**Kick-off: self-service soft-serve kiosk**

Operators of malls, cinemas and stations want to sell soft ice cream without an attendant. We will build them a vending kiosk that takes payment, provides a paper bowl and fills it with either of two flavours or a twist of both. Plan on 180 a year.

**Site**
- At most 1,050 mm wide, 1,200 mm deep and 1,800 mm high when shut.
- At most 400 kg full, and one person must be able to move it on a flat floor.
- Indoors, up to 32 °C.
- 220 V single phase, 5,000 W at most.

**Service**
- Servings of 80 to 150 g.
- At least 20 litres of mix and 200 bowls between refills.
- The customer waits no more than 20 s per sale for the machine's own movements, filling time aside.
- Stored mix stays at or below 5 °C.
- Everything removable that touches mix comes out for daily washing without tools.

**Safety**
- IEC 60335-2-75 applies.
- Nothing powered that a customer can reach may press on a hand with more than 75 N.

**It must accept**
- The operators' paper bowl: rim 90 mm, 84 mm under the rim, base 70 mm, height 50 mm, rim bead 3 mm; nested bowls add 6 mm each.
- A 15-inch touch computer with a 305 x 230 mm view.
- A coin acceptor with a 68 x 124 mm face and a note reader with an 80 x 28 mm bezel.

**Cost**
- Works cost of 5,000 US dollars, tooling included.

**Who makes it**
We are a catering-equipment maker with the usual sheet-metal, welding, machining, painting and assembly departments. Suppliers cover castings, forgings, mouldings, pressings, extrusions, gears, printed parts, tube work, electronics and refrigeration units.

**Design reasoning**

**Who carries the bowl**

The first choice sets the cost. An arm could take a bowl from its store, hold it under the nozzle and hand it out. I expect even a small arm to cost 2,000 dollars, 40% of the aim, and it needs its own clear space in front of both stores. The customer has a free hand. So there are two hatches: a hand-lifted flap on the right, where a bowl drops, and a serving hatch on the left, where the customer sets it down.

The bowls decide the right bay. Two hundred in one stack stand 50 + 199 x 6 = 1,244 mm high. Above a release at 0.94 m that ends at 2.18 m, far over the height limit. Four stacks of 58 hold 232 and are 392 high. A turntable beside the freezer pushes them round on a fixed deck, which gives a cabinet 945 wide.

On the left, mix runs by gravity from two hoppers into two horizontal freezing cylinders, so there is no pump to wash. From door face to belt the freezer takes 750 mm of depth. Refrigeration behind it would add about 256 for condenser and fan and 188 for the compressor on its feet: 1,194 of the 1,200 allowed, before any clearance or pipe. It goes underneath, and the cabinet is 1,065 deep.

The side panels must come off to reach the refrigeration, so they cannot carry load. A welded frame of 40 x 40 x 1.5 tube does, and painted 1 mm sheet hooks onto it. Stainless is kept for the top, the wet areas and food. Four casters rated 200 kg each carry the machine; if one lifts off the floor, two still bear about half each, 200 kg at the limit.

**Turning two cylinders of stiff ice cream**

Each cylinder is an 80 x 2 tube, 400 long: 1.8 litres. Less the beater, at about 0.8 kg per litre, that is roughly eight of the largest servings.

I allow 30 N·m per beater, to be tested. Two gearmotors would need two reducers, contactors and overload relays. One 1.5 kW, 1,420 rpm motor is cheaper: a belt reduces 250/90, then one 17-tooth pinion drives a 48-tooth wheel on each side, 7.84:1 in all. The beaters turn at 181 rpm. The motor's 10 N·m becomes 78, or about 36 each after losses. The price is that both beaters turn whenever one flavour needs it.

The hard case is a stall with one cylinder frozen solid: 22 x 7.84 = 173 N·m on one shaft. The beater's 19.7 mm square tail then sees 173,000 / (0.208 x 19.7³) = about 110 MPa in shear, close to the yield of soft 304, so it must be cut from cold-drawn bar of certified higher yield. The tooth force is 173 / 0.048 = 3,600 N, within the static ratings of the 6907 and 6005 bearings that share it. It bends a pinion tooth with 3,600 / (20 x 2 x 0.3) = 300 MPa, about the yield of normalised C45, so the pinion must be quenched and tempered.

Module 2 gives 65 mm between pinion and wheel, so the cylinders lie 130 apart, which leaves 34 mm between their coils for foam. The gearbox case is two sand castings in A356. At 180 sets a year a die-casting tool does not pay, and milling from solid wastes most of the block. The castings have 6 to 7 mm walls, 2° of draft and at least 2.5 mm of stock on the faces that are machined. A spigot on each cylinder's end centres the box.

**Keeping mix cold and parts washable**

One compressor cools both cylinders, each through its own solenoid and expansion valve. The hoppers need a milder temperature all night, so they have a 180 W unit of their own, evaporating at -3 °C. Its coil is soldered under copper plates on the hopper floors, and copper sleeves carry the cold down the feed pipes. Lines are copper, bent to one radius of 25 mm for the 8 and 10 mm sizes, so each size needs only one former.

The hoppers are deep drawn from 1.2 mm stainless. A folded box would have seams to weld and polish inside. One tool serves both hands, so 360 pans a year share it. Each holds 12 litres at 155 mm depth. The stirrers are driven by magnets through the floor, with no shaft seal; the magnets slip at 0.5 N·m, below the motor's 0.8.

The head is an acetal block on four hand nuts. At 0.5 bar, two 95 mm seals push it off with about 710 N, or 180 N per stud. Three pistons open the ports: one per flavour, and a middle one that joins both. Pressure on a 26 mm bore is at most 27 N, and each screw actuator gives 200 N. The actuators' claws are open at the front, so the head slides off with its pistons, and the beaters follow. Pistons, bushes and nozzles are turned: a 5,000-dollar mould would add 14 dollars to each of a year's 360 outer pistons.

**Hatches, hands and seconds**

The serving shutter moves 245 mm. Upward it would run behind the screen, so it opens downward. A screw with 2 mm lead at 2,400 rpm gives 80 mm/s. The steel shutter weighs about 14 N, against 45 N from the drive. The driver's current limit caps the push at 50 N; a light curtain and a hollow rubber edge back it up.

Four acetal screws carry the bowls by the lowest rim, and one turn at 50 rpm drops one bowl. The turntable drags its stacks with 4 x 3.4 N x 0.3 x 0.075 m = 0.3 N·m; its motor gives 3.

The electrical box sits on the partition in the dry bay, and the breakers on the front panel. Door leads hang in free loops beside the pivots. Door switches cut the 24 V of the valves, shutter and bowl drives, and a lead fits only sockets of its own pin-out. Any leak at a beater seal runs through a tray and hose to the front drip tray, where it is seen.

**Building and servicing it**

The frame is welded and coated first. The freezer block is brazed, leak-tested and only then foamed, because a joint in foam cannot be repaired. It is lowered into the frame; gearbox, motor and belt follow, then the bowl unit and electrics, head and chamber, doors built on the bench, and skin. Both doors open to 114°, which, with the lid raised, exposes everything washed daily.

**Check against the brief**

- Size: met. About 980 wide and 1,095 deep with the casters' brake pedals swung outward, 1,625 high shut. The open lid reaches nearly 2 m, and the rear vents need free space behind.
- Mass: met, at about 350 kg full by estimate. I budgeted 285 kg empty; the steel skin and frame bring it to about 322.
- Moving by one person: to be tested.
- Power: met on rated figures. 19 A x 220 V = 4.2 kW with every motor at full load.
- Mix and bowls: met, 24 litres and 232.
- Serving weight: to be tested; it depends on valve time and firmness.
- Waiting: met on rated speeds. Bowl 1.2 s, three shutter strokes 9.2 s, valve 5 s: about 15.4 s, or 18.4 s if the turntable also moves on. That case isn't shown: starts and stops must fit in 1.6 s, or the turntable must move between sales.
- Mix at 5 °C, and a 32 °C room: to be tested.
- Washing without tools: met by layout. Head, pistons, beaters, stirrers and air tubes all come out by hand.
- 75 N: met by the shutter's steady push, 50 N from the drive and 64 N with the shutter's weight as it opens. The motor's momentum adds to that, so the peak must be measured. The valves' 300 N stay behind the chamber's roof and lip. Met at the bowl unit only because its motors stop when the flap is lifted. Running, the bowl screws could press with 86 N at peak, 3 N·m at 35 mm, and the turntable just above them with about 180 N, 5 N·m at 28 mm, the drop hole's near edge. The screws sit 120 mm up a 97 mm chute, which a hanging bowl blocks, but an empty chute does not. Nor will paper stop a child's hand, so a switch on the door cuts both bowl motors when the bowl flap is lifted. The flap would hang slightly open by its own weight, which turns it with 0.03 N·m, so a spring in its hinge shuts it with 0.06. The flap's magnet rests 14 mm from the switch and holds it to 25, so the motors stop with the flap √(25² - 14²) = 21 mm off its seat. A reed lets go later than it closes, so this gap needs measuring. The screws are 290 mm above the hatch's sill, and an arm that reaches so far is thicker than 21 mm. A customer who lifts the flap too early waits longer for the bowl.
- IEC 60335-2-75: to be tested.
- Bowl, screen and payment units: met on size. A 94 mm hole passes the 90 mm rim, and the doors are drawn for the 305 x 230 view, 68 x 124 coin face and 80 x 28 bezel.
- Cost: not costed; the parts list must be priced before release. The missing arm, single beater motor, sand castings, turned acetal and painted skin serve it.

The bare stainless head plate will sweat in humid air. That stays open: it needs an insulating cover or a gutter to the drip tray, neither of them in the model yet.

design.py (build123d, millimetres) builds the pieces and their assembly, and ends with product, the parts list, where each made piece names the folder of its shop programs. Its other words: bodies: what moves as one, the first standing still; joins: how the copies of a body hold; joints: a tree, each at 0 in the pose drawn; stops: copies that meet at the end of a range; loops: pins that close a linkage; couples: gears, screws, belts and cables; cables: drawn only; order: each copy with the way it comes from, and how far; show: about six seconds of the product at work; along: threaded on before the wire is fixed; carries: the load of its use; yearly: how many are made in a year; spec: the ratings, loads, sizes and flows of such a product; drives: what moves each axis; tools: tool points with their payload; unit: two parts of one bought reducer or screw; tolerances: datums, sizes and fits that matter, by piece. Part 1 of 7:

FILE: design.py
"""Soft-serve vending kiosk: a twin-cylinder freezer behind the left door, bowls and cash behind the right."""

import math
from functools import cache

from build123d import *


RIGHT, LEFT, BACK, FRONT, UP, DOWN = (1, 0, 0), (-1, 0, 0), (0, 1, 0), (0, -1, 0), (0, 0, 1), (0, 0, -1)
CUT = Mode.SUBTRACT
BOTH = (-1, 1)
CLEAR = {3: 3.4, 4: 4.5, 5: 5.5, 6: 6.6, 8: 9}  # clearance holes, ISO 273
CLINCH_HOLE = {4: 5.4, 5: 6.4}
STANDOFF_HOLE, STANDOFF_H = 4.2, 8
PANEL_HOLE, COUNTERSINK = 7, 6.7  # M5 with room to align; M3, ISO 10642
RIVET_NUTS, RIVET_SINK = {3: (5, 7.5, 2.5), 5: (7, 10.5, 3), 6: (9, 12.5, 4.5)}, 1  # countersunk: hole, length as set, start of the thread
EDGE_BREAK = 0.2  # the cut edges of skin and floor are brushed off by so much
GLUE, BEAD = 0.1, 0.15  # gaps under epoxy, and behind a fillet of silicone: that hole is cut to suit the batch of tube

# ---- Skin. x runs from the left edge, y back from the door faces.
WIDTH, DEPTH, HEIGHT = 945, 1065, 1625
DOOR_Z, DOOR_H, DOOR_T = 140, 1355, 1.5
DOOR_TOP = DOOR_Z + DOOR_H
LEFT_W, RIGHT_W = 520, 422
DOOR_DEEP, DOOR_LIP, DOOR_GAP = 40, 11, 2
SKIN_T, PANEL_T, FLANGE_T = 1.2, 1, 2  # stainless sheet, panels, brackets
CAP_TOP, CAP_H, CAP_OVER = 1530, 33, 2.5
LID_X, LID_W = 325, 620
LID_Y, LID_D, LID_LIP = 204, 426, 10
LID_H = HEIGHT - CAP_TOP
LID_T, LID_HINGE, LID_HINGE_X = 1, 6, (-240, -80, 80, 240)  # its sheet, the pin's stand-off, and each hinge from the middle
HASP_Y, HASP_W, LATCH_Y, LATCH_DROP, LATCH_BOLT, LATCH_STROKE, LATCH_STUD_X = 179, 30, 151, 12, 8, 10, 20  # the lid's latch hangs under the cap, behind the doors
AERIAL_X, AERIAL_Y, AERIAL_THREAD = 780, 500, 12
LOUVRE_L, LOUVRE_W, LOUVRE_H, LOUVRE_PITCH = 90, 12, 6, (104, 24)
SIDE_LOUVRES = ((630, 375, 7, 13),)  # fields: middle across, middle up, columns, rows
REAR_VENT, REAR_VENT_PITCH, REAR_VENTS = (80, 10), (92, 20), ((319, 411, 5, 22), (770, 320, 2, 12))  # the condensers blow out here

# ---- Openings in the doors: middle x, middle z, width, height
SCREEN = (263, 1332, 305, 230)
SERVING = (319, 984.5, 260, 227)
BOWL_HATCH = (753, 718.5, 210, 227)
HATCH_R = 20
COIN_PLATE = (678, 1245, 68, 124)
NOTE_BEZEL = (822.5, 1293.5, 80, 28)
COIN_RETURN = (695, 992, 94, 84)
GRILLE_X, GRILLE_Z, GRILLE_PITCH, GRILLE_HOLES, GRILLE_D = 462, (1288, 1359), 6, 7, 3
LOCK_X, LOCK_Z, LOCK_D, LOCK_SCREW_UP = 541, DOOR_Z + DOOR_H / 2, 22, 20

# ---- Frame
TUBE, TUBE_WALL, TUBE_R = 40, 1.5, 4  # its screws go into rivet nuts
CHANNEL_W, CHANNEL_H, CHANNEL_WALL = 60, 30, 4
FRAME_Z, FRAME_TOP, FRAME_FRONT = DOOR_Z - DOOR_GAP, CAP_TOP - SKIN_T, 46
LEFT_X, INNER_X, RIGHT_X = PANEL_T + TUBE / 2, 617, WIDTH - PANEL_T - TUBE / 2
FRONT_Y, INNER_Y, REAR_Y = FRAME_FRONT + TUBE / 2, 210, DEPTH - PANEL_T - TUBE / 2
FLOOR_T, PLATE_T = 3, 8
VENT, VENT_PITCH = (150, 10), (160, 14)
FLOOR_VENTS = ((319, 163, 3, 10), (319, 290, 3, 2), (319, 680, 3, 23), (770, 163, 1, 10), (770, 444, 1, 24))  # air for the condensers; fields as for the louvres
FLOOR_TOP = FRAME_Z + TUBE + FLOOR_T
POST_L, INNER_POST_L = FRAME_TOP - FRAME_Z, FRAME_TOP - TUBE - FLOOR_TOP
SIDE_RAIL_L, CROSS_RAIL_L, BEARER_RAIL_L = REAR_Y - FRONT_Y - TUBE, RIGHT_X - LEFT_X - TUBE, REAR_Y - INNER_Y - TUBE
BEARER_L, BOWL_BEARER_L = INNER_X - LEFT_X - TUBE, RIGHT_X - INNER_X - TUBE
BLOCK_LEVEL, MOTOR_LEVEL, BOWL_LEVEL = 1085, 800, 588  # tops of the bearers
PANEL_SCREW_Z, INNER_SCREW_Z = (230, 630, 1030, 1430), (250, 650, 900, 1200, 1450)
LUG_Z, PEG_Z, PEG_L, PEG_GAP = (430, 1230), (260, 1370), 12, 2  # each panel hooks on two pegs, and is locked by two screws from inside
CAP_SCREW_X, DOOR_SWITCH_X = (100, WIDTH / 2, WIDTH - 100), (380, WIDTH - 380)
CASTER_X, CASTER_Y, CASTER_HOLES, CASTER_TRAIL, WHEEL_D = 76, (255, 980), (60, 80), 35, 100  # each pad lies under a side rail and a cross member
CASTER_H = FRAME_Z - PLATE_T
PIVOT_X, PIVOT_Y, PIVOT_D, PIVOT_THREAD = 13, 26, 10, 12  # M12 x 1
PIVOT_KEY, PIVOT_SOCKET = 6, 6
PLATE_FRONT, UPPER_PLATE_Z = 12, DOOR_TOP + 3  # of the pivot and keeper plates
DOOR_SWING = round(2 * math.degrees(math.atan2(FRAME_FRONT - PIVOT_Y, PIVOT_X)), 1)  # until the door's edge meets the side panel

# ---- Door fittings. Their studs stand in a liner, so that the door's face stays unmarked.
MOUNT_Y = 2 * DOOR_T
SHUTTER_W, SHUTTER_Z, SHUTTER_H, SHUTTER_T, SHUTTER_Y, SHUTTER_STROKE = 290, 810, 295, 2, 7, 245
SHUTTER_EDGE = 10  # of hollow rubber, above the steel
SHUTTER_FOOT_W, SHUTTER_FOOT_D, SCREW_Y, SCREW_LEAD, NUT_SCREW_X = 241, 37, 26, 2, 9  # a lead of 2 locks itself
RAIL_W, RAIL_T, RAIL_GROOVE, RAIL_Z, RAIL_L, RAIL_HOLE, RAIL_STUD_HOLE = 20, 14, 7.5, 555, 565, 6, 5.5
RAIL_EDGE = SHUTTER_W / 2 + 0.5 + RAIL_W - RAIL_GROOVE  # outer edge, from the hatch's middle
RAIL_STUD_Z = (SHUTTER_Z - SHUTTER_STROKE + 1, SHUTTER_Z + 1, 1104)
SHUTTER_MOTOR_Z, BUFFER_D = 535, 12
SCREEN_EARS, SPEAKER_EARS, COIN_BOLTS, NOTE_EARS = (260, 276), (53, 53), (52, 108), (108, 50)
CUP_SCREW_Z, SHELF_X, SHELF_Z, SHELF_W, SHELF_D = 35.5, 750, 1045, 260, 145
FLAP_LAP, FLAP_PIN_Y, FLAP_PIN_Z, FLAP_SWING, FLAP_STUD_X = 6, 7, 848, 70, (-70, 0, 70)
FLAP_SWITCH_X, FLAP_SWITCH_Z, FLAP_MAGNET_Z = 846, 579, 607  # the switch lies lower than the pocket's floor, 14 clear of the magnet
LOCK_CRANK, LOCK_CAM_Y, ROD_W, ROD_T, ROD_L = 7, 24, 11, 3, 683
LOCK_THROW = LOCK_CRANK * math.sin(math.radians(45))  # half the rods' travel
EARTH_X, EARTH_Z, PANEL_EARTH_X = 72, 1200, 100

# ---- Freezer
FREEZER_X, AXIS_Z, HEAD_Y = SERVING[0], 1165, 184
SPAN = 65  # each cylinder from the middle, and the gears' centre distance
CYLINDER_D, CYLINDER_WALL, CYLINDER_L = 80, 2, 400  # 1.8 L
COIL_TUBE, COIL_WALL, COIL_PITCH, COIL_TURNS, COIL_Y, COIL_TAIL = 8, 1, 13, 20.5, 245, 105  # only the wall that is scraped is cooled
COIL_R = (CYLINDER_D + COIL_TUBE) / 2 + 0.05
JACKET_W, JACKET_Z, JACKET_TOP, JACKET_T, FOAM_CROWN = 256, BLOCK_LEVEL + PLATE_T, 1222, 1.2, (200, 18)
HEAD_PLATE_W, HEAD_PLATE_TOP, REAR_PLATE_Y, REAR_PLATE_T = 260, 1385, 572, 3
BLOCK_FOOT_Y, BLOCK_BOLT_X = (305, 450), 135
TUB_W, TUB_D, TUB_Z, TUB_TOP = 538, 400, 1345, 1527
HOPPER_X, HOPPER_Y, HOPPER_W, HOPPER_D, HOPPER_Z, HOPPER_H = 130, 395, 230, 350, 1374, 174  # 12 L stand 155 deep
HOPPER_CORNER, HOPPER_COVE = 40, 12  # outside radii: upright, and round the floor
FEED_Y, FEED_D, FEED_WALL, FEED_MOUTH = 545, 20, 2, 17.2
FEED_Z = AXIS_Z + CYLINDER_D / 2 - CYLINDER_WALL
FEED_L = HOPPER_Z + SKIN_T - FEED_Z
SLEEVE_D, SLEEVE_WALL, SLEEVE_L, FEED_FOAM, FEED_HOLE = 22, 0.9, 150, 40, 44  # a copper sleeve in foam keeps each feed pipe as cold as its hopper
CHILL_TUBE, CHILL_BEND, CHILL_X, CHILL_Y = 6, 15, (46, 88, 172, 214), (255, 500, 540)
CHILL_PLATE_T, SOLDER = 0.8, 0.05
CHILL_Z = HOPPER_Z - CHILL_PLATE_T - SOLDER - CHILL_TUBE / 2
WELL_D, MAGNET_D, MAGNET_T, MAGNET_R, STIRRER_L, STIRRER_H, STIRRER_HUB, STIRRER_BLADE = 66, 15, 5, 20, 180, 22, 62, 8
STIRRER_PLATE, STIRRER_SCREWS, STIRRER_BORE, STIRRER_FLOOR, SET_SCREW_Z = 90, 70, 10.3, 1, 7
MAGNET_POCKET, HEAD_PLUG_L, STIRRER_PLUG_L = MAGNET_D + 0.1, 3, STIRRER_H - STIRRER_FLOOR - MAGNET_T  # welded plugs keep the mix off the magnets
PROBE_Z, PROBE_X, PROBE_D = 1400, 30, {"Hopper thermistor": 8, "Level probe": 18}
CYLINDER_PROBE_Y, CYLINDER_PROBE_D = 215, 8  # ahead of the coil, where the wall is as cold as the product
BEATER_D, BEATER_SQUARE, SQUARE_PLAY, BEATER_SOCKET, JOURNAL_D = 25, 20, 0.3, 24, 16  # the square bears the motor's stall on one cylinder, 173 N m
SPIDER_T, SPIDER_Z, FLIGHT_ROD, FLIGHT_R, FLIGHT_PITCH, FLIGHT_OVER = 5, (15, 60, 168, 276, 384), 8, 33, 90, 20
BLADE_T, BLADE_SET, BLADE_BEVEL, BLADE_OVER, BLADE_PLAY = 5, 13, 4.5, 9, 0.8  # set behind the axis, it meets the wall with 20 degrees of rake; play along it, for the cold
BLADE_OUT = math.sqrt((CYLINDER_D / 2 - CYLINDER_WALL - 0.05) ** 2 - (BLADE_SET + BLADE_T - BLADE_BEVEL) ** 2)  # on a film of mix
FORK_FLOOR, FORK_TIP, BLADE_LUG = 15, 26, 3
SPRING_T, SPRING_EARS, SPRING_BEND, SPRING_BOW, SPRING_SET = 0.6, 9, 3, 1.5, 3.2  # free, the spring's bows are higher by the set; it presses the blade out with 18 N
BLADE_REACH = SPIDER_Z[-1] - SPIDER_Z[1]
SPRING_L, SPRING_LEGS = BLADE_REACH + SPIDER_T, 2 * len(SPIDER_Z[2:])
HEAD_W, HEAD_H, HEAD_EAR, HEAD_BOSS, HEAD_T, HEAD_R = 250, 120, 28, 140, 64, 14
HEAD_STUDS, HEAD_RING, HEAD_CORD, RING_GROOVE = (220, 90), 88, 3.5, (4.7, 2.7)
PISTON_PITCH, PISTON_Y, PISTON_BORE, PISTON_STROKE = 45, 42, 26, 50
PISTON_GROOVES, PISTON_GROOVE_D, PISTON_GROOVE_W, PISTON_LEAD_IN = (-41.5, -6), 22, 3.15, 1.2
PISTON_CORD, BRIDGE_SEAT, BRIDGE_CORD, BRIDGE_GROOVE_W, BRIDGE_FLOOR = 2.5, 1, 2.4, 3, 11.1  # the twist piston's seal; the floor under its bars is from the axis
CLAW_W, CLAW_T, CLAW_Z, CLAW_GAPS, CLAW_R = 35, 12, (65, 71, 78, 90), (14, 25), 2.6  # open to the front, so that the head slides off with its pistons
PORT_D, PORT_X, PORT_DEEP, GUTTER_DEEP, TWIST_D, TWIST_X, TWIST_Z = 14, 51, 38, 8, 10, 39, -20
PORT_Z = PORT_D / 2 + CYLINDER_WALL - CYLINDER_D / 2  # level with the bottom of the bore, which drains dry
BUSH_D, BUSH_L, NOZZLE_THREAD, NOZZLE_PITCH, NOZZLE_SOCKET, STAR, STAR_EYE = 24, 18, 28, 1.5, 12, (16, 3), 8
HEAD_MAGNET_X, HEAD_MAGNET_Y, HEAD_SWITCH_X = 85, 12, 95  # the magnet stands under one end of the reed
ACTUATOR_Z, ACTUATOR_T, ACTUATOR_BOLT_X, ACTUATOR_BOLT_UP, ACTUATOR_SCREW = AXIS_Z + 146, 3, 76, 38, 13
ROD_END = AXIS_Z + CLAW_Z[-1] - ACTUATOR_Z - ACTUATOR_T
CHAMBER_W, CHAMBER_Y, CHAMBER_Z, CHAMBER_TOP, CHAMBER_LIP, CHAMBER_SCREWS, SPOUT_SLOT = 270, 12, 838, 1088, 14, (160, 150), 30
PANEL_Y, PANEL_Z = INNER_Y - TUBE / 2 - SKIN_T, 820  # the freezer's front panel
REST_H, REST_Y, REST_D, STOP_T, BOWL_Y, SENSOR_Z = 95, 118, 126, 3, 139, 965
TRAY, INNER_TRAY = (CHAMBER_W - 6, 168, 28), (INNER_X - LEFT_X + 24, 38, 15)  # width, depth, height
INNER_TRAY_Y, DRAIN_X, DRAIN_D, DRAIN_WALL, SPIGOT_L, HOSE_D, DRAIN_OUT = 606, 480, 12, 1, 20, 16, (420, 880)  # a leak at a beater seal shows in the front tray
CURTAIN_Y, CURTAIN_Z, CURTAIN_L, CURTAIN_SCREW = 30, 978, 214, 102  # the light curtain just behind the shutter

# ---- Beater drive. Along the gearbox, sizes run back from its split.
GEARBOX_Y, GEAR_MODULE, PINION_TEETH, WHEEL_TEETH, GEAR_W, PINION_W, BACKLASH = 665, 2, 17, 48, 20, 22, 0.12
CASE_ROOM_R, CASE_ROOM, CASE_WALL, CASE_H, CASE_BOSS_W, CASE_BOSS_H, CASE_DRAFT, CASE_STOCK = 54, 14, 7, 20, 72, 43, 2, 2.5
CASE_LUG_R, CASE_LUG_D, CASE_DOWEL_Y, CASE_FOOT_X, CASE_FOOT_W, CASE_FOOT_H, CASE_FOOT_TAP, CASE_SPOT = 66, 20, 48.5, 102, 26, 30, 18, (11, 2)
CASE_PIN_D, CASE_PIN_L, DIAMOND_LAND, DIAMOND_PLAY, DIAMOND_PRESS = 6, 20, 1.5, 0.02, 0.02  # a round dowel places the halves, and a diamond pin clocks them: it takes up 0.04 either way in their distance
SHIM_T, REGISTER_D, REGISTER_DEEP = 2, 60, 3  # the box is centred on both cylinder ends, and then shimmed
CASE_DROP, CASE_LEAN = AXIS_Z - BLOCK_LEVEL - SHIM_T, math.tan(math.radians(CASE_DRAFT))
END_PLAY, NOSE = 0.2, 47
BEARINGS = {"6907": (35, 41, 55, 10), "6005": (25, 32, 47, 12), "6303": (17, 26, 47, 14), "6205": (25, 33.6, 52, 15)}  # bore, inner ring, outside, width
FRONT_SEATS = ((SPAN, ((55, 24), (47, 34), (37, CASE_BOSS_H))), (0, ((47, 28), (38, 30))))  # x, then each step's diameter and depth
REAR_SEATS = ((SPAN, ((47, 26), (38, 28))), (0, ((52, 29), (35, 39), (22, CASE_BOSS_H))))
SEAT_SIZES, SEAT_PLAY, SEAT_LEAD_IN = (55, 52, 47, 35), 0.02, 0.8  # bored H7: the outer rings slide in, the seals grip by their rubber
WHEEL_BORE = 30
WHEEL_KEY, INPUT_KEY, MOTOR_KEY = (8, 7, 18, 4), (6, 6, 28, 3.5), (8, 7, 36, 4)  # DIN 6885: width, height, length, depth in the shaft; two to a wheel
BELT_Y, BIG_PULLEY, SMALL_PULLEY, PULLEY_HUB = 731, 250, 90, (-17, 18)  # datum diameters; one cogged XPA belt bears 2.4 kW on these
MOTOR_H, MOTOR_FEET, MOTOR_C, MOTOR_Y = 90, (140, 125), 56, 706  # IEC 90L, foot mounted
MOTOR_Z = MOTOR_LEVEL + MOTOR_H
MOTOR_FOOT_Y = (MOTOR_Y - MOTOR_C - MOTOR_FEET[1], MOTOR_Y - MOTOR_C)
ROLLER_X, ROLLER_Z, ROLLER_D, TENSIONER_X = 74, 995, SMALL_PULLEY, 145  # a grooved idler inside the slack span

# ---- Refrigeration
COMPRESSOR_Y, COMPRESSOR_FEET, SEPARATOR_X = 400, 88, 100
CONDENSER_Y, CONDENSER_W, CONDENSER_H, CONDENSER_FEET, COLLAR_L, FAN_Z, FAN_SCREWS = 930, 480, 460, (516, 50), 46, 230, 290
HOPPER_UNIT_X, HOPPER_UNIT_Y, HOPPER_UNIT_FEET = 770, 800, (200, 300)
LINE_D, LINE_WALL, LINE_BEND, LINE_LAP, STUB_D = 10, 0.9, 25, 20, 8
SUCTION_D, SUCTION_STUB, SUCTION_BEND, SUCTION_TAIL_L, HEADER_SEAT, HEADER_L = 18, 16, 36, 135, 45, 60  # the vapour runs at 8 to 10 m/s
LAGGING_T = 9  # closed-cell foam on every cold line
DISCHARGE_H, SUCTION_H, INLET, OUTLET = 360, 350, (-220, 40, 490), (-259, -30, 120)  # stub ends above the floor plate
VALVE_L, SOLENOID_L, DRIER_L, TEE_BODY, TEE_DROP = 70, 100, 110, 8, 35
CHILL_TAIL, CHILL_LINE_D, ELBOW_DROP, ELBOW_L = 65, 8, 55, 190
UNIT_STUBS = ((40, -45, 250, STUB_D), (-100, -45, 300, CHILL_TUBE))  # the ends of the hopper unit's suction and liquid stubs, which point back, and their diameters

# ---- Bowl unit
BOWL_RIM, BOWL_BODY, BOWL_BASE, BOWL_H, BOWL_PITCH, BOWL_BEAD = 90, 84, 70, 50, 6, 3
DROP_X, DROP_Y, DROP_D, CHUTE_D, CHUTE_L = 778, 255, 94, 100, 108
GUARD_Y, GUARD_H, GUARD_SCREW_X = 195, 103, (680, 790)  # the pan under the motors
POCKET_X, POCKET_W, POCKET_Y, POCKET_BACK, POCKET_TOP, POCKET_T = 639, 241, 8, 360, 880, 1.5
BOWL_BEARER_Y, POCKET_SCREW_X = (262, 326), (675, 845)
DECK_W, DECK_Y, DECK_D, DECK_T, DECK_RISE, SPACERS = 278, 148, 320, 3, 50, (252, 270)
DECK_LIP, STACK_SENSOR_UP = 34, 16
DECK_TOP = POCKET_TOP + DECK_T
UPPER_TOP = DECK_TOP + DECK_RISE + FLANGE_T
RING_MODULE, RING_TEETH, RING_GEAR_W, RING_STEP, AXLE_D, AXLE_L, DOWEL_R = 1.5, 32, 9.5, 36, 8, (10, 40), 13  # the shoulders leave 0.5 and 1 of end float
RING_COUNT, RING_LEFT, RING_RIGHT, RING_DRIVE = 8, (0, 2), (5, 7), 6  # its gears, those that carry a screw, and the driven one
RING_R = RING_MODULE * RING_TEETH / 2 / math.sin(math.radians(RING_STEP / 2))
RELEASE_D, RELEASE_H, RELEASE_LEAD, RELEASE_GROOVE, RELEASE_ROOT, RELEASE_NOTCH = 70, 29.5, 12, 5, 63, (20, 2)
MAGAZINE_R, MAGAZINE_DISC, MAGAZINE_TUBE, MAGAZINE_WALL, MAGAZINE_L, DISC_Z = 75, 262, 100, 3, 280, (40, 270)
MAGAZINE_LIFT = 24  # the stack sensor looks under the tubes
MAGAZINE_Y = DROP_Y + MAGAZINE_R
SPINDLE_D, SPINDLE_L, STEADY_Z = 16, 545, 1470  # half a sleeve of bowls passes between tubes and steady
GEARMOTOR_D, GEARMOTOR_L, GEARMOTOR_PILOT, GEARMOTOR_HOLES = 36, 90, 20.4, 28  # 36 mm planetary gearmotor

# ---- Electrics
PARTITION_X, PARTITION_Z, PARTITION_TOP = INNER_X + TUBE / 2, 595, 1486
BOX_Y, BOX_Z, BOX_W, BOX_H, BOX_D, BOX_LIP = 770, 1150, 420, 640, 135, 22
BOX_X = PARTITION_X + PANEL_T
DIN_Z, DIN_L, DIN_H = (940, 1140), 390, 7.5  # top-hat rail 35 x 7.5, EN 60715
BOARD_W, BOARD_H, BOARD_T, BOARD_Y, BOARD_Z = 170, 120, 1.6, (670, 870), 1370
BOARD_HOLES = [(x, y) for x in (-80, 0, 80) for y in (-55, 55)]
PLUG_ROW = 45  # the boards' plugs stand in two rows
VENDING_PLUGS = {"left valve": (-55, 1), "twist valve": (-35, 1), "right valve": (-15, 1), "shutter": (10, 1), "release": (35, 1), "magazine": (55, 1), "supply": (-65, -1), "left door": (-50, -1),
                 "right door": (-40, -1), "chamber": (-20, -1), "pocket": (-5, -1), "stack": (10, -1), "payment": (30, -1), "screen": (45, -1), "link": (60, -1),
                 "service": (-70, 1), "curtain": (70, 1)}  # along the board, row
FREEZER_PLUGS = {"left stirrer": (-50, 1), "right stirrer": (-30, 1), "left thermistor": (-5, 1), "right thermistor": (10, 1), "left level": (30, 1), "right level": (50, 1), "link": (-60, -1),
                 "supply": (-40, -1), "compressor": (-20, -1), "hopper unit": (-5, -1), "beater": (10, -1), "overload": (25, -1), "pressure": (45, -1), "head": (60, -1),
                 "left solenoid": (-68, 1), "right solenoid": (-16, 1), "left cylinder": (62, 1), "right cylinder": (72, 1), "lid": (71, -1)}
BUSHING_D, BUSHING_BORE, GROMMET_D, GROMMET_BORE = 50, 44, 22, 18
ISOLATOR_X, ISOLATOR_Z, ISOLATOR_KNOB, ISOLATOR_SCREWS, LUG_REACH, LUG_T, WASHER_T = 530, 1000, 30, (36, 36), 9, 0.8, 0.6
BREAKER_X, BREAKER_Z, BREAKER_BOX, BREAKER_LIP, BREAKER_RAIL_L, BREAKER_DROP = 524, 1208, (130, 170, 57), 20, 110, 25  # the breakers are reset at the front panel
BREAKER_W, BREAKER_ENTRY_UP = 18, 48  # one module, DIN 43880
BUTTON_Z, BUTTON_D = 920, 22
CAPACITORS = {"Compressor capacitor": (632, 50, 100), "Start capacitor": (685, 45, 100), "Fan capacitor": (726, 30, 55)}  # on the box's floor: y, diameter, height
GLAND_X, GLAND_Y, GLAND_THREAD, PLUG_D = 675, 1000, 20, 66

# ---- Turned profiles: (diameter, z) from the lower end up
PIVOT_BOSS = [(13, -DOOR_GAP), (13, DOOR_T), (16, DOOR_T), (16, 20)]
PIVOT_PIN = [(8, -28), (PIVOT_D - 0.1, -27), (PIVOT_D - 0.1, -PLATE_T), (PIVOT_THREAD, 1 - PLATE_T), (PIVOT_THREAD, 0), (18, 0), (18, 2.5), (17, 3)]
PIVOT_RELIEF = (10.6, -2, 0)  # grooves: root diameter, from, to
LANTERN_L = GEARBOX_Y - CASE_BOSS_H - HEAD_Y - CYLINDER_L  # from the cylinder to the gearbox's face
CYLINDER_END = [(74.8, -4), (75.8, -3.5), (75.8, 0), (CYLINDER_D, 0), (CYLINDER_D, 6), (64, 6), (64, LANTERN_L), (REGISTER_D - 0.2, LANTERN_L),
                (REGISTER_D - 0.2, LANTERN_L + 2), (REGISTER_D - 1.6, LANTERN_L + 2.7)]
CYLINDER_END_BORE = [(28, -4), (27, -3.5), (27, 4), (54, 4), (54, LANTERN_L + 2.7)]
WEEP_D, WEEP_Z = 12, INNER_TRAY_Y - HEAD_Y - CYLINDER_L
BEATER_END = GEARBOX_Y - NOSE - HEAD_Y + BEATER_SOCKET
BEATER_SHAFT = [(JOURNAL_D - 2, -BUSH_L + 1), (JOURNAL_D, -BUSH_L + 2), (JOURNAL_D, 2.5), (BEATER_D, 2.5), (BEATER_D, BEATER_END - 2), (BEATER_D - 4, BEATER_END)]
BUSH = [(BUSH_D - 1, -BUSH_L + 0.5), (BUSH_D + 0.08, -BUSH_L + 1.5), (BUSH_D + 0.08, 0), (28, 0), (28, 2.2)]
PISTON = [(16.4, -67.5), (21.4, -49.5), (24.8, -49.5), (PISTON_BORE - 0.2, -49), (PISTON_BORE - 0.2, 61), (23.8, 62), (22, 62), (22, 76.5), (19, CLAW_Z[2])]  # shut, its nose fills the nozzle
PISTON_NECK = (12, 62, 72)
NOZZLE = [(24, -11), (34, -5), (34, 0), (NOZZLE_THREAD, 0), (NOZZLE_THREAD, 9), (26, 10)]
NOZZLE_RELIEF, NOZZLE_BORE = (25.8, 0, 3.15), [(17, -8), (22, 10)]
AIR_TUBE = [(14.4, -25), (15.8, -24), (15.8, 0), (18, 0), (18, 164.5), (17, 165)]
AIR_TUBE_BORE, AIR_TUBE_GROOVES, AIR_TUBE_GROOVE, MIX_HOLE = 8, (-18, -8), (13, 2.65), (4, 6)
STIRRER_POST = [(18, 0), (18, 1), (10, 1), (10, 34), (8, 35)]
MAGNET_DISC = [(19, 0), (20, 0.5), (20, 14), (60, 14), (60, 24.5), (59, 25)]
SEAT = CASE_ROOM - END_PLAY
OUTPUT_SHAFT = [(33, -NOSE), (35, -NOSE + 2), (35, -CASE_ROOM), (40, -CASE_ROOM), (40, -GEAR_W / 2), (WHEEL_BORE, -GEAR_W / 2), (WHEEL_BORE, GEAR_W / 2 - 0.2),
                (25, GEAR_W / 2 - 0.2), (25, 25), (23.5, 26)]
PINION_D = GEAR_MODULE * (PINION_TEETH + 2)
PINION_SHAFT = [(15.5, -28), (17, -27), (17, -CASE_ROOM), (23, -CASE_ROOM), (23, -PINION_W / 2), (PINION_D, -PINION_W / 2), (PINION_D, PINION_W / 2),
                (28.5, PINION_W / 2), (28.5, SEAT), (25, SEAT), (25, 28), (24, 28.5), (20, 28.5), (20, 83), (18, 85)]
WHEEL_SPACER, SPACER_BORE = [(38, 0), (38, 2), (31, 2), (31, SEAT - GEAR_W / 2)], 25.2
DRIVE_HUB, DRIVE_SCREW_UP = (22, 18), 4
STEADY_BUSH, STEADY_NECK = [(21, -8), (22.6, -3), (22.6, 0), (28, 0), (28, 3)], (21.9, -2.2, 0)  # its barb snaps under the steady
SPINDLE_BORE, SPINDLE_SCREW_Z = 17, 9  # it stands on the end of the motor's shaft


# ============================================================ Features

def place(x, y, z, up=UP, along=None):
    """A place in the product: where a piece's origin lies, and where its z and x point."""
    return Plane((x, y, z), x_dir=along or (BACK if up[0] else RIGHT), z_dir=up).location


def corners(w, h):
    return [(a * w / 2, b * h / 2) for a in BOTH for b in BOTH]


def polar(radius, degrees):
    return radius * math.cos(math.radians(degrees)), radius * math.sin(math.radians(degrees))


def rounded_path(points, closed=False, radius=0):
    """Lines through the points, with an arc at each corner; a point is (place, radius) or takes the common radius."""
    points = [(Vector(p[0]), p[1]) if isinstance(p[0], tuple) else (Vector(p), radius) for p in points]
    turns = []
    for k, (p, r) in enumerate(points):
        if r and (closed or 0 < k < len(points) - 1):
            a, b = (points[k - 1][0] - p).normalized(), (points[(k + 1) % len(points)][0] - p).normalized()
            half = math.radians(a.get_angle(b)) / 2
            turns.append((p + a * (r / math.tan(half)), p + (a + b).normalized() * (r / math.sin(half) - r), p + b * (r / math.tan(half))))
        else:
            turns.append((p, None, p))
    edges = []
    for k, (start, middle, end) in enumerate(turns):
        if middle is not None:
            edges.append(Edge.make_three_point_arc(start, middle, end))
        following = turns[(k + 1) % len(turns)][0]
        if (closed or k < len(turns) - 1) and (following - end).length > 1e-6:
            edges.append(Edge.make_line(end, following))
    return Wire(edges)


def outline(points):
    """A face through corners (x, y) or (x, y, radius)."""
    return Face(rounded_path([((p[0], p[1]), p[2] if len(p) > 2 else 0) for p in points], closed=True))


def folded_section(middle, t, r):
    """The section of a sheet, t thick, that follows a middle line with square bends of inside radius r."""
    ways = [(Vector(b) - Vector(a)).normalized() for a, b in zip(middle, middle[1:])]
    faces = []
    for side in BOTH:
        face = []
        for p, before, after in zip(middle, ways[:1] + ways, ways + ways[-1:]):
            turn = before.cross(after).Z
            way = before + after if turn else before
            face.append((p[0] - side * way.Y * t / 2, p[1] + side * way.X * t / 2, 0 if not turn else r if turn * side > 0 else r + t))
        faces.append(face)
    return outline(faces[0] + faces[1][::-1])


def block(x0, x1, y0, y1, z0, z1, r=0, mode=Mode.ADD):
    """A block between those faces; r rounds its upright edges."""
    extrude(Pos(0, 0, z0) * outline([(x0, y0, r), (x1, y0, r), (x1, y1, r), (x0, y1, r)]), z1 - z0, dir=UP, mode=mode)


def slab(w, h, z0, z1, r=0, mode=Mode.ADD):
    block(-w / 2, w / 2, -h / 2, h / 2, z0, z1, r, mode)


def rods(d, z0, z1, spots=((0, 0),), mode=Mode.ADD, on=Location()):
    """Round bosses along z, or holes."""
    with Locations(*[on * Pos(x, y, (z0 + z1) / 2) for x, y in spots]):
        Cylinder(d / 2, z1 - z0, mode=mode)


def holes(d, z0, z1, spots=((0, 0),), on=Location()):
    rods(d, z0, z1, spots, CUT, on)


def turned(profile, bore=0, mode=Mode.ADD, on=Location()):
    """A profile of (diameter, z) revolved about z; bore is a diameter or a profile."""
    inside = bore if isinstance(bore, list) else [(bore, profile[0][1]), (bore, profile[-1][1])]
    revolve(on * Plane.XZ.location * outline([(p[0] / 2, *p[1:]) for p in profile + inside[::-1]]), Axis.Z.located(on), mode=mode)


def drilled(d, depth, on=Location()):
    """A blind hole along z that ends in the drill's point."""
    turned([(d, 0), (d, depth), (0, depth + 0.3 * d)], [(0, 0)], CUT, on)


def groove(root, z0, z1):
    turned([(root + 30, z0), (root + 30, z1)], root, CUT)


def folded(middle, t, width, r=None):
    """A strip, bent across its width: the middle line lies in (y, z), the width along x."""
    extrude(Plane.YZ * folded_section(middle, t, r or t), width / 2, both=True)


def tray(w, h, t, west=(), east=(), south=(), north=()):
    """A folded tray, its outer face on z = 0. A side is (height,) or (height, lip): a lip turns in, a negative one out."""
    bend, shut = 2 * t, t - 0.2
    x0, x1 = -w / 2 + bend * bool(west), w / 2 - bend * bool(east)
    y0, y1 = -h / 2 + bend * bool(south), h / 2 - bend * bool(north)
    block(x0, x1, y0, y1, 0, t)
    for legs, out, reach, ends, beside in ((west, LEFT, w / 2, (y0, y1), (south, north)), (east, RIGHT, w / 2, (-y1, -y0), (north, south)),
                                           (south, FRONT, h / 2, (-x1, -x0), (east, west)), (north, BACK, h / 2, (x0, x1), (west, east))):
        if not legs:
            continue
        height, lip = (*legs, 0)[:2]
        side = Plane((0, 0, 0), x_dir=out, z_dir=Vector(out).cross(Vector(UP)))
        middle = [(reach - 2 * bend, t / 2), (reach - t / 2, t / 2), (reach - t / 2, height - t / 2 * bool(lip))] + [(reach - lip, height - t / 2)] * bool(lip)
        extrude(side.offset(ends[0]) * folded_section(middle, t, t), ends[1] - ends[0], dir=side.z_dir)
        wall = outline([(reach - t, bend), (reach, bend), (reach, height - bend * bool(lip)), (reach - t, height - bend * bool(lip))])
        start, end = ends[0] - shut * bool(beside[0]), ends[1] + shut * bool(beside[1])  # the walls close the corners
        extrude(side.offset(start) * wall, end - start, dir=side.z_dir)


def break_edges(part, t):
    """Chamfers the square edges along both faces of a sheet, t thick. Holes that take a screw, stud or bush stay as cut."""
    beside = {}
    for face in part.faces():
        for edge in face.edges():
            beside.setdefault(edge, []).append(face)
    square = lambda edge, faces: len(faces) == 2 and abs(faces[0].normal_at(edge @ 0.5).dot(faces[1].normal_at(edge @ 0.5))) < 0.01
    filled = lambda edge: edge.is_closed and round(2 * edge.radius, 1) >= CLEAR[3]
    chamfer([edge for edge, faces in beside.items() if edge.length > 4 * t and not filled(edge) and square(edge, faces)], EDGE_BREAK)


def swept(path, d, wall=0, mode=Mode.ADD):
    """Rod or tube along a path."""
    start = Plane(path @ 0, z_dir=path % 0)
    sweep(Face(Wire.make_circle(d / 2, start), [Wire.make_circle(d / 2 - wall, start)] if wall else None), path, mode=mode)


def gear_face(module, teeth):
    """Involute teeth, 20 degrees, one of them on +x."""
    pitch = module * teeth / 2
    base, tip, root = pitch * math.cos(math.radians(20)), pitch + module, pitch - 1.25 * module
    involute = lambda r: math.degrees(math.tan(a := math.acos(min(base / r, 1))) - a)
    half = lambda r: 90 / teeth - math.degrees(BACKLASH / 2 / pitch) + involute(pitch) - involute(r)
    low = max(base, root + 0.3 * module)
    flank = [(r, half(r)) for r in (low + (tip - low) * k / 4 for k in range(5))]
    foot = half(low) + math.degrees(0.1 * module / root)
    edges = []
    for a in (360 * k / teeth for k in range(teeth)):
        following = a + 360 / teeth
        edges += [Edge.make_line(polar(root, a - foot), polar(low, a - half(low))), Edge.make_spline([Vector(polar(r, a - h)) for r, h in flank]),
                  Edge.make_three_point_arc(polar(tip, a - half(tip)), polar(tip, a), polar(tip, a + half(tip))),
                  Edge.make_spline([Vector(polar(r, a + h)) for r, h in flank[::-1]]), Edge.make_line(polar(low, a + half(low)), polar(root, a + foot)),
                  Edge.make_three_point_arc(polar(root, a + foot), polar(root, (a + following) / 2), polar(root, following - foot))]
    return Face(Wire(edges))


def hexagon(across, z0, z1, mode=Mode.ADD):
    extrude(Pos(0, 0, z0) * outline([polar(across / math.sqrt(3), 60 * k) for k in range(6)]), z1 - z0, dir=UP, mode=mode)


def seen_from(name, places):
    """Places of the product in the coordinates of that piece."""
    return [AT[name][0].inverse() * p for p in places]


def bores(name, places, d, depth=12, above=1):
    """Holes in that piece along the shanks of screws that stand at those places."""
    with Locations(*[p * Pos(0, 0, (above - depth) / 2) for p in seen_from(name, places)]):
        Cylinder(d / 2, depth + above, mode=CUT)


def rivet_seats(d, places):
    """Countersunk holes for rivet nuts; each place lies on the outer face."""
    hole = RIVET_NUTS[d][0]
    for on in places:
        turned([(hole, -CHANNEL_WALL - 1), (hole, -RIVET_SINK), (hole + 2 * RIVET_SINK, 0)], mode=CUT, on=on)


def window(name, at, w, h, r=0, depth=3):
    """An opening in that piece, round a place of the product."""
    shape = outline([(a * w / 2, b * h / 2, r) for a, b in ((-1, -1), (1, -1), (1, 1), (-1, 1))])
    extrude(seen_from(name, [at])[0] * shape, depth, both=True, mode=CUT)


# ============================================================ Where every copy stands

def on_door(x, z, y=MOUNT_Y):
    """On the liner of a door, z toward the customer."""
    return place(x, y, z, FRONT)


def behind(spots, y):
    return [place(x, y, z, BACK) for x, z in spots]


def round_about(feature, pattern):
    return [(feature[0] + x, feature[1] + z) for x, z in corners(*pattern)]


def bearer_at(x, y, z):
    return place(x, y, z, RIGHT, FRONT)


def face_screws(motors, grip):
    return [m * Pos(*polar(GEARMOTOR_HOLES / 2, 45 + 90 * k), grip) for m in motors for k in range(4)]


def shifted(places, *move):
    return [p * Pos(*move) for p in places]


def turned_over(places, grip):
    """Where the nuts of those screws stand."""
    return [p * Pos(0, 0, -grip) * Rot(180, 0, 0) for p in places]


def lug_at(x, y, z, up, panel):
    """On a post's face, y toward the panel."""
    return place(x, y, z, up, tuple(Vector(panel).cross(Vector(up))))


def ring_places():
    """The release gears round the drop hole: each in mesh with the last, and as near as a tooth allows with its screw's groove toward the middle."""
    tooth, places, turn = 360 / RING_TEETH, [], 0
    for k in range(RING_COUNT):
        a = 270 + RING_STEP * (k - (RING_COUNT - 1) / 2)
        wanted = a - 180 * (k in RING_LEFT)
        meshed = 2 * a - RING_STEP - turn - tooth / 2 if k else wanted
        turn = meshed + tooth * round((wanted - meshed) / tooth)
        places.append(place(DROP_X, DROP_Y, DECK_TOP + 0.1) * Pos(*polar(RING_R, a), 0) * Rot(0, 0, turn))
    return places


AT = {}
HALF, TOP_RAIL, LOW_RAIL = TUBE / 2, FRAME_TOP - TUBE / 2, FRAME_Z + TUBE / 2
PIVOTS = (PIVOT_X, WIDTH - PIVOT_X)
ROD_X = [LOCK_X + s * (ROD_W + 1) / 2 for s in BOTH]  # lower rod, upper rod

# Frame and skin
AT["Post"] = [place(x, y, FRAME_Z, UP, way) for x, way in ((LEFT_X, BACK), (RIGHT_X, RIGHT)) for y in (FRONT_Y, REAR_Y)]
AT["Cross rail"] = [place(LEFT_X + HALF, y, z, RIGHT) for z in (LOW_RAIL, TOP_RAIL) for y in (FRONT_Y, REAR_Y)]
AT["Side rail"] = [place(x, FRONT_Y + HALF, z, BACK) for z in (LOW_RAIL, TOP_RAIL) for x in (LEFT_X, INNER_X, RIGHT_X)] + [place(RIGHT_X, FRONT_Y + HALF, BOWL_LEVEL - HALF, BACK)]
AT["Inner post"] = [place(x, y, FLOOR_TOP) for x, y in ((LEFT_X, INNER_Y), (INNER_X, INNER_Y), (INNER_X, REAR_Y))]
AT["Long caster bearer"], AT["Short caster bearer"] = [[place(x + HALF, CASTER_Y[0], LOW_RAIL, RIGHT)] for x in (LEFT_X, INNER_X)]
AT["Bearer rail"] = [place(x, INNER_Y + HALF, z - HALF, BACK) for x, z in ((INNER_X, BOWL_LEVEL), (LEFT_X, MOTOR_LEVEL), (INNER_X, MOTOR_LEVEL), (LEFT_X, BLOCK_LEVEL), (INNER_X, BLOCK_LEVEL))]
AT["Block bearer"] = [bearer_at(LEFT_X + HALF, y, BLOCK_LEVEL) for y in BLOCK_FOOT_Y]
AT["Gearbox bearer"] = [bearer_at(LEFT_X + HALF, GEARBOX_Y, BLOCK_LEVEL)]
AT["Motor bearer"] = [bearer_at(LEFT_X + HALF, y, MOTOR_LEVEL) for y in MOTOR_FOOT_Y]
AT["Bowl bearer"] = [bearer_at(INNER_X + HALF, y, BOWL_LEVEL) for y in BOWL_BEARER_Y]
AT["Floor plate"] = [place(WIDTH / 2, (FRONT_Y + REAR_Y) / 2, FLOOR_TOP - FLOOR_T)]
AT["Caster pad"] = [place(x, y, CASTER_H) for x in (CASTER_X, WIDTH - CASTER_X) for y in CASTER_Y]
AT["Caster fork"] = [pad * Rot(0, 0, 180 * (k == 0)) for k, pad in enumerate(AT["Caster pad"])]
AT["Caster wheel"] = [fork * place(0, CASTER_TRAIL, WHEEL_D / 2 - CASTER_H, RIGHT) for fork in AT["Caster fork"]]
AT["Caster screw"] = [pad * place(x, y, -4, DOWN) for pad in AT["Caster pad"] for x, y in corners(*CASTER_HOLES)]
AT["Lower pivot plate"] = [place(PIVOTS[0], PIVOT_Y, CASTER_H), place(PIVOTS[1], PIVOT_Y, FRAME_Z, DOWN, LEFT)]
AT["Upper pivot plate"] = [Pos(0, 0, UPPER_PLATE_Z - CASTER_H) * p for p in AT["Lower pivot plate"]]
AT["Lower keeper"] = [place(ROD_X[0], PIVOT_Y, CASTER_H)]
AT["Upper keeper"] = [place(ROD_X[1], PIVOT_Y, UPPER_PLATE_Z)]
AT["Pivot pin"] = [place(x, PIVOT_Y, z, way) for x in PIVOTS for z, way in ((CASTER_H, DOWN), (UPPER_PLATE_Z + PLATE_T, UP))]
PANEL_MIDDLE = (FRAME_FRONT + DEPTH) / 2
AT["Left panel"] = [place(0, PANEL_MIDDLE, LOCK_Z, RIGHT)]
AT["Right panel"] = [place(WIDTH, PANEL_MIDDLE, LOCK_Z, LEFT, FRONT)]
AT["Rear panel"] = [place(WIDTH / 2, DEPTH, LOCK_Z, FRONT)]
PANEL_SCREWS = {"Left panel": [place(0, y, z, LEFT) for y in (FRONT_Y, REAR_Y) for z in PANEL_SCREW_Z],
                "Right panel": [place(WIDTH, y, z, RIGHT) for y in (FRONT_Y, REAR_Y) for z in PANEL_SCREW_Z],
                "Rear panel": [place(x, DEPTH, z, BACK) for x in (LEFT_X, RIGHT_X) for z in PANEL_SCREW_Z]}
AT["Panel washer"] = [screws[0] for screws in PANEL_SCREWS.values()]  # bites through the coat, and earths the panel
AT["Panel screw"] = [p * Pos(0, 0, WASHER_T * (k == 0)) for screws in PANEL_SCREWS.values() for k, p in enumerate(screws)]
LOCKED = [lug_at(x, y, z, up, panel) for x, y, up, panel in ((LEFT_X, FRONT_Y + HALF, BACK, LEFT), (RIGHT_X, FRONT_Y + HALF, BACK, RIGHT), (RIGHT_X - HALF, REAR_Y, LEFT, BACK)) for z in LUG_Z]
AT["Panel peg"] = [lug_at(x, y, z, up, panel) for x, y, up, panel in ((LEFT_X, REAR_Y - HALF, FRONT, LEFT), (RIGHT_X, REAR_Y - HALF, FRONT, RIGHT), (LEFT_X + HALF, REAR_Y, RIGHT, BACK)) for z in PEG_Z]
AT["Panel lug"] = [p for pair in zip(LOCKED, shifted(AT["Panel peg"], 0, 0, PEG_GAP)) for p in pair]
AT["Lug screw"] = shifted(LOCKED, 0, 0, FLANGE_T)
AT["Top cap"] = [place(WIDTH / 2, DEPTH / 2, CAP_TOP, DOWN)]
AT["Cap screw"] = [place(x, y, CAP_TOP) for x in CAP_SCREW_X for y in (FRONT_Y, REAR_Y)]
AT["Lid"] = [place(LID_X, LID_Y + LID_D / 2, HEIGHT, DOWN)]
LID_PIN = (LID_X, LID_Y + LID_D + LID_HINGE, CAP_TOP + LID_HINGE)
AT["Lid hinge base"] = AT["Lid hinge leaf"] = [Pos(x, 0, 0) * place(*LID_PIN) for x in LID_HINGE_X]
AT["Hinge base screw"] = [h * place(s * 22, 20, FLANGE_T - LID_HINGE) for h in AT["Lid hinge base"] for s in BOTH]
AT["Hinge leaf screw"] = [h * place(s * 9, FLANGE_T - LID_HINGE, 20, BACK) for h in AT["Lid hinge base"] for s in BOTH]
AT["Cap clinch nut"] = turned_over(AT["Hinge base screw"], FLANGE_T + SKIN_T)
AT["Hinge leaf nut"] = turned_over(AT["Hinge leaf screw"], FLANGE_T + LID_T)
AT["Lid hasp"] = [place(LID_X, HASP_Y, CAP_TOP)]
AT["Lid latch"] = AT["Lid latch bolt"] = [place(LID_X, LATCH_Y, CAP_TOP - SKIN_T - LATCH_DROP, BACK)]
AT["Latch stud"] = [place(LID_X + s * LATCH_STUD_X, LATCH_Y, CAP_TOP, DOWN) for s in BOTH]
AT["Latch nut"] = shifted(AT["Latch stud"], 0, 0, SKIN_T + FLANGE_T)
AT["Aerial"] = [place(AERIAL_X, AERIAL_Y, CAP_TOP)]
AT["Aerial nut"] = turned_over(AT["Aerial"], SKIN_T)

# Left door
AT["Left door"] = [place(LEFT_W / 2, 0, LOCK_Z, BACK)]
AT["Left pivot boss"], AT["Right pivot boss"] = [[place(x, PIVOT_Y, DOOR_Z), place(x, PIVOT_Y, DOOR_TOP, DOWN)] for x in PIVOTS]
AT["Left door liner"] = AT["Right door liner"] = [on_door(0, 0)]
AT["Touch screen"] = [on_door(*SCREEN[:2])]
AT["Speaker"] = [on_door(GRILLE_X, z) for z in GRILLE_Z]
AT["Shutter"] = [place(FREEZER_X, SHUTTER_Y, SHUTTER_Z)]
AT["Shutter edge"] = shifted(AT["Shutter"], 0, SHUTTER_T / 2, SHUTTER_H)
AT["Shutter rail left"] = [place(FREEZER_X - RAIL_EDGE, MOUNT_Y, RAIL_Z)]
AT["Shutter rail right"] = [place(FREEZER_X + RAIL_EDGE, MOUNT_Y, RAIL_Z)]
RAIL_STUDS = [(FREEZER_X + s * (RAIL_EDGE - RAIL_HOLE), z) for s in BOTH for z in RAIL_STUD_Z]
AT["Rail stud"], AT["Switch stud"] = behind(RAIL_STUDS[:3] + RAIL_STUDS[5:], DOOR_T), behind(RAIL_STUDS[3:5], DOOR_T)
AT["Limit switch"] = [on_door(x, z, MOUNT_Y + RAIL_T) for x, z in RAIL_STUDS[3:5]]  # they sense the shutter's steel foot without touching it
AT["Rail nut"] = [place(x, MOUNT_Y + RAIL_T + 6 * (k in (3, 4)), z, BACK) for k, (x, z) in enumerate(RAIL_STUDS)]
AT["Shutter motor bracket"] = AT["Shutter motor"] = AT["Shutter screw"] = [place(FREEZER_X, SCREW_Y, SHUTTER_MOTOR_Z)]
AT["Shutter motor screw, thread lock"] = face_screws(AT["Shutter motor"], FLANGE_T)
AT["Shutter nut"] = [place(FREEZER_X, SCREW_Y, SHUTTER_Z)]
AT["Shutter nut screw"] = [place(FREEZER_X + s * NUT_SCREW_X, SCREW_Y, SHUTTER_Z + SHUTTER_T) for s in BOTH]
BUFFERS = [(FREEZER_X + s * 80, z) for z in (SHUTTER_Z - SHUTTER_STROKE - BUFFER_D / 2, SHUTTER_Z + SHUTTER_H + SHUTTER_EDGE + BUFFER_D / 2) for s in BOTH]
AT["Shutter buffer"] = behind(BUFFERS, MOUNT_Y)
BRACKET_STUDS = [(FREEZER_X + s * 34, SHUTTER_MOTOR_Z - 24) for s in BOTH]
LEFT_STUDS = round_about(SCREEN, SCREEN_EARS) + [p for z in GRILLE_Z for p in round_about((GRILLE_X, z), SPEAKER_EARS)] + BRACKET_STUDS
AT["Left door stud"] = behind(LEFT_STUDS + BUFFERS, DOOR_T)
AT["Left door nut"] = behind(LEFT_STUDS, MOUNT_Y + FLANGE_T)

AT["Door magnet"] = [place(x, 32, DOOR_TOP - DOOR_T, DOWN) for x in (DOOR_SWITCH_X[0], DOOR_SWITCH_X[1] + 10)]

# Right door
AT["Right door"] = [place(WIDTH - RIGHT_W / 2, 0, LOCK_Z, BACK)]
AT["Coin acceptor"] = [on_door(*COIN_PLATE[:2], 0)]
AT["Coin acceptor bolt"] = [on_door(x, z, -4) for x, z in round_about(COIN_PLATE, COIN_BOLTS)]
AT["Coin acceptor nut"] = turned_over(AT["Coin acceptor bolt"], 4 + DOOR_T)
AT["Note reader"] = [on_door(*NOTE_BEZEL[:2])]
AT["Coin return cup"] = [on_door(*COIN_RETURN[:2], 0)]
AT["Cup screw"] = behind([(COIN_RETURN[0], COIN_RETURN[1] + s * CUP_SCREW_Z) for s in BOTH], DOOR_T)
AT["Coin shelf"] = [place(SHELF_X, MOUNT_Y + SHELF_D / 2, SHELF_Z)]
AT["Change hopper"] = [place(COIN_RETURN[0], 78, SHELF_Z + FLANGE_T)]
AT["Change hopper screw"] = [AT["Change hopper"][0] * place(s * 38, 20, -FLANGE_T, DOWN) for s in BOTH]
AT["Cash box"] = [place(815, 78, SHELF_Z + FLANGE_T)]
AT["Flap hinge base"] = AT["Flap hinge leaf"] = AT["Bowl flap"] = [place(BOWL_HATCH[0], FLAP_PIN_Y, FLAP_PIN_Z)]
SHELF_STUDS = [(SHELF_X + x, SHELF_Z + 26) for x in (-110, 0, 110)]
RIGHT_STUDS = round_about(NOTE_BEZEL, NOTE_EARS) + SHELF_STUDS + [(BOWL_HATCH[0] + x, FLAP_PIN_Z + 18) for x in FLAP_STUD_X]
AT["Right door stud"] = behind(RIGHT_STUDS, DOOR_T)
AT["Right door nut"] = behind(RIGHT_STUDS, MOUNT_Y + FLANGE_T)
AT["Flap stud"] = behind([(BOWL_HATCH[0] + x, FLAP_PIN_Z - 18) for x in FLAP_STUD_X], 2 * DOOR_T)
AT["Flap nut"] = shifted(AT["Flap stud"], 0, 0, FLANGE_T)
AT["Flap switch"], AT["Flap magnet"] = behind([(FLAP_SWITCH_X, FLAP_SWITCH_Z)], DOOR_T), behind([(FLAP_SWITCH_X, FLAP_MAGNET_Z)], 2 * DOOR_T)
AT["Lock body"] = AT["Lock barrel"] = [on_door(LOCK_X, LOCK_Z, 0)]
AT["Lock screw"] = [on_door(LOCK_X, LOCK_Z + LOCK_SCREW_UP, 0)]
AT["Lock rod"] = [place(x, LOCK_CAM_Y + 0.2 + ROD_T, LOCK_Z + s * LOCK_THROW, FRONT, (s, 0, 0)) for x, s in zip(ROD_X, BOTH)]
AT["Lock crank pin"] = [place(LOCK_X + s * LOCK_THROW, LOCK_CAM_Y, LOCK_Z + s * LOCK_THROW, BACK) for s in BOTH]

# Freezer block
CYLINDER_X = [FREEZER_X + s * SPAN for s in BOTH]
HOPPERS = [FREEZER_X + s * HOPPER_X for s in BOTH]
JACKET_Y = HEAD_Y + PLATE_T
JACKET_L = REAR_PLATE_Y - JACKET_Y
AT["Head plate"] = AT["Dispensing head"] = [place(FREEZER_X, HEAD_Y, AXIS_Z, FRONT)]
AT["Rear plate"] = [place(FREEZER_X, REAR_PLATE_Y, AXIS_Z, FRONT)]
AT["Freezing cylinder"] = [place(x, HEAD_Y, AXIS_Z, BACK) for x in CYLINDER_X]
AT["Cylinder end"] = shifted(AT["Freezing cylinder"], 0, 0, CYLINDER_L)
AT["Evaporator coil"] = [place(x, COIL_Y, AXIS_Z, BACK) for x in CYLINDER_X]
COIL_TAILS = [(x + s * COIL_R, COIL_Y + COIL_PITCH * COIL_TURNS * (s > 0)) for x in CYLINDER_X for s in BOTH]  # in, out, in, out
TAIL_Z = AXIS_Z - COIL_TAIL
AT["Cylinder jacket"] = AT["Cylinder foam"] = [place(FREEZER_X, JACKET_Y + JACKET_L / 2, JACKET_Z)]
AT["Block foot"] = [place(FREEZER_X, y, BLOCK_LEVEL) for y in BLOCK_FOOT_Y]
AT["Block screw"] = [place(FREEZER_X + s * BLOCK_BOLT_X, y, BLOCK_LEVEL - CHANNEL_WALL, DOWN) for y in BLOCK_FOOT_Y for s in BOTH]
AT["Feed pipe"] = [place(x, FEED_Y, FEED_Z) for x in CYLINDER_X]
AT["Feed sleeve"] = [place(x, FEED_Y, HOPPER_Z - SLEEVE_L) for x in CYLINDER_X]
AT["Cylinder thermistor"] = [place(x, CYLINDER_PROBE_Y, JACKET_TOP + FOAM_CROWN[1]) for x in CYLINDER_X]
AT["Hopper tub"] = AT["Hopper foam"] = [place(FREEZER_X, JACKET_Y + TUB_D / 2, TUB_Z)]
AT["Left hopper"], AT["Right hopper"] = [[place(x, HOPPER_Y, HOPPER_Z)] for x in HOPPERS]
AT["Chill plate"] = [place(x, HOPPER_Y, HOPPER_Z - CHILL_PLATE_T / 2) * Rot(0, a, 0) for x, a in zip(HOPPERS, (0, 180))]
AT["Hopper coil"] = [place(FREEZER_X, 0, CHILL_Z)]
AT["Hopper cover"] = [place(x, HOPPER_Y, HOPPER_Z + HOPPER_H + SKIN_T + 0.1, DOWN) for x in HOPPERS]
AT["Cover knob"] = turned_over(AT["Hopper cover"], 0)
AT["Cover screw"] = shifted(AT["Hopper cover"], 0, 0, SKIN_T)
AT["Air tube"] = shifted(AT["Feed pipe"], 0, 0, FEED_L)
AT["Air tube ring"] = [p * Pos(0, 0, z) for p in AT["Air tube"] for z in AIR_TUBE_GROOVES]
AT["Stirrer post"] = [place(x, HOPPER_Y, HOPPER_Z + SKIN_T) for x in HOPPERS]
AT["Stirrer"] = shifted(AT["Stirrer post"], 0, 0, STIRRER_POST[1][1])
MAGNETS = [polar(MAGNET_R, 45 + 90 * k) for k in range(4)]
AT["Stirrer magnet"] = [p * Pos(x, y, STIRRER_FLOOR) for p in AT["Stirrer"] for x, y in MAGNETS]
AT["Stirrer plug"] = shifted(AT["Stirrer magnet"], 0, 0, MAGNET_T)
AT["Stirrer plate"] = AT["Stirrer motor"] = AT["Stirrer motor shaft"] = [place(x, HOPPER_Y, TUB_Z - FLANGE_T) for x in HOPPERS]
AT["Magnet disc"] = shifted(AT["Stirrer motor"], 0, 0, 5)
AT["Drive magnet"] = [p * Pos(x, y, MAGNET_DISC[-1][1] - MAGNET_T) for p in AT["Magnet disc"] for x, y in MAGNETS]
AT["Disc set screw"] = [p * place(9, 0, SET_SCREW_Z, RIGHT) for p in AT["Magnet disc"]]
AT["Stirrer motor screw, thread lock"] = face_screws(AT["Stirrer motor"], FLANGE_T)
AT["Stirrer plate screw"] = [p * place(x, y, 0, DOWN) for p in AT["Stirrer plate"] for x, y in corners(STIRRER_SCREWS, STIRRER_SCREWS)]
AT["Tub clinch nut"] = turned_over(AT["Stirrer plate screw"], FLANGE_T + JACKET_T)
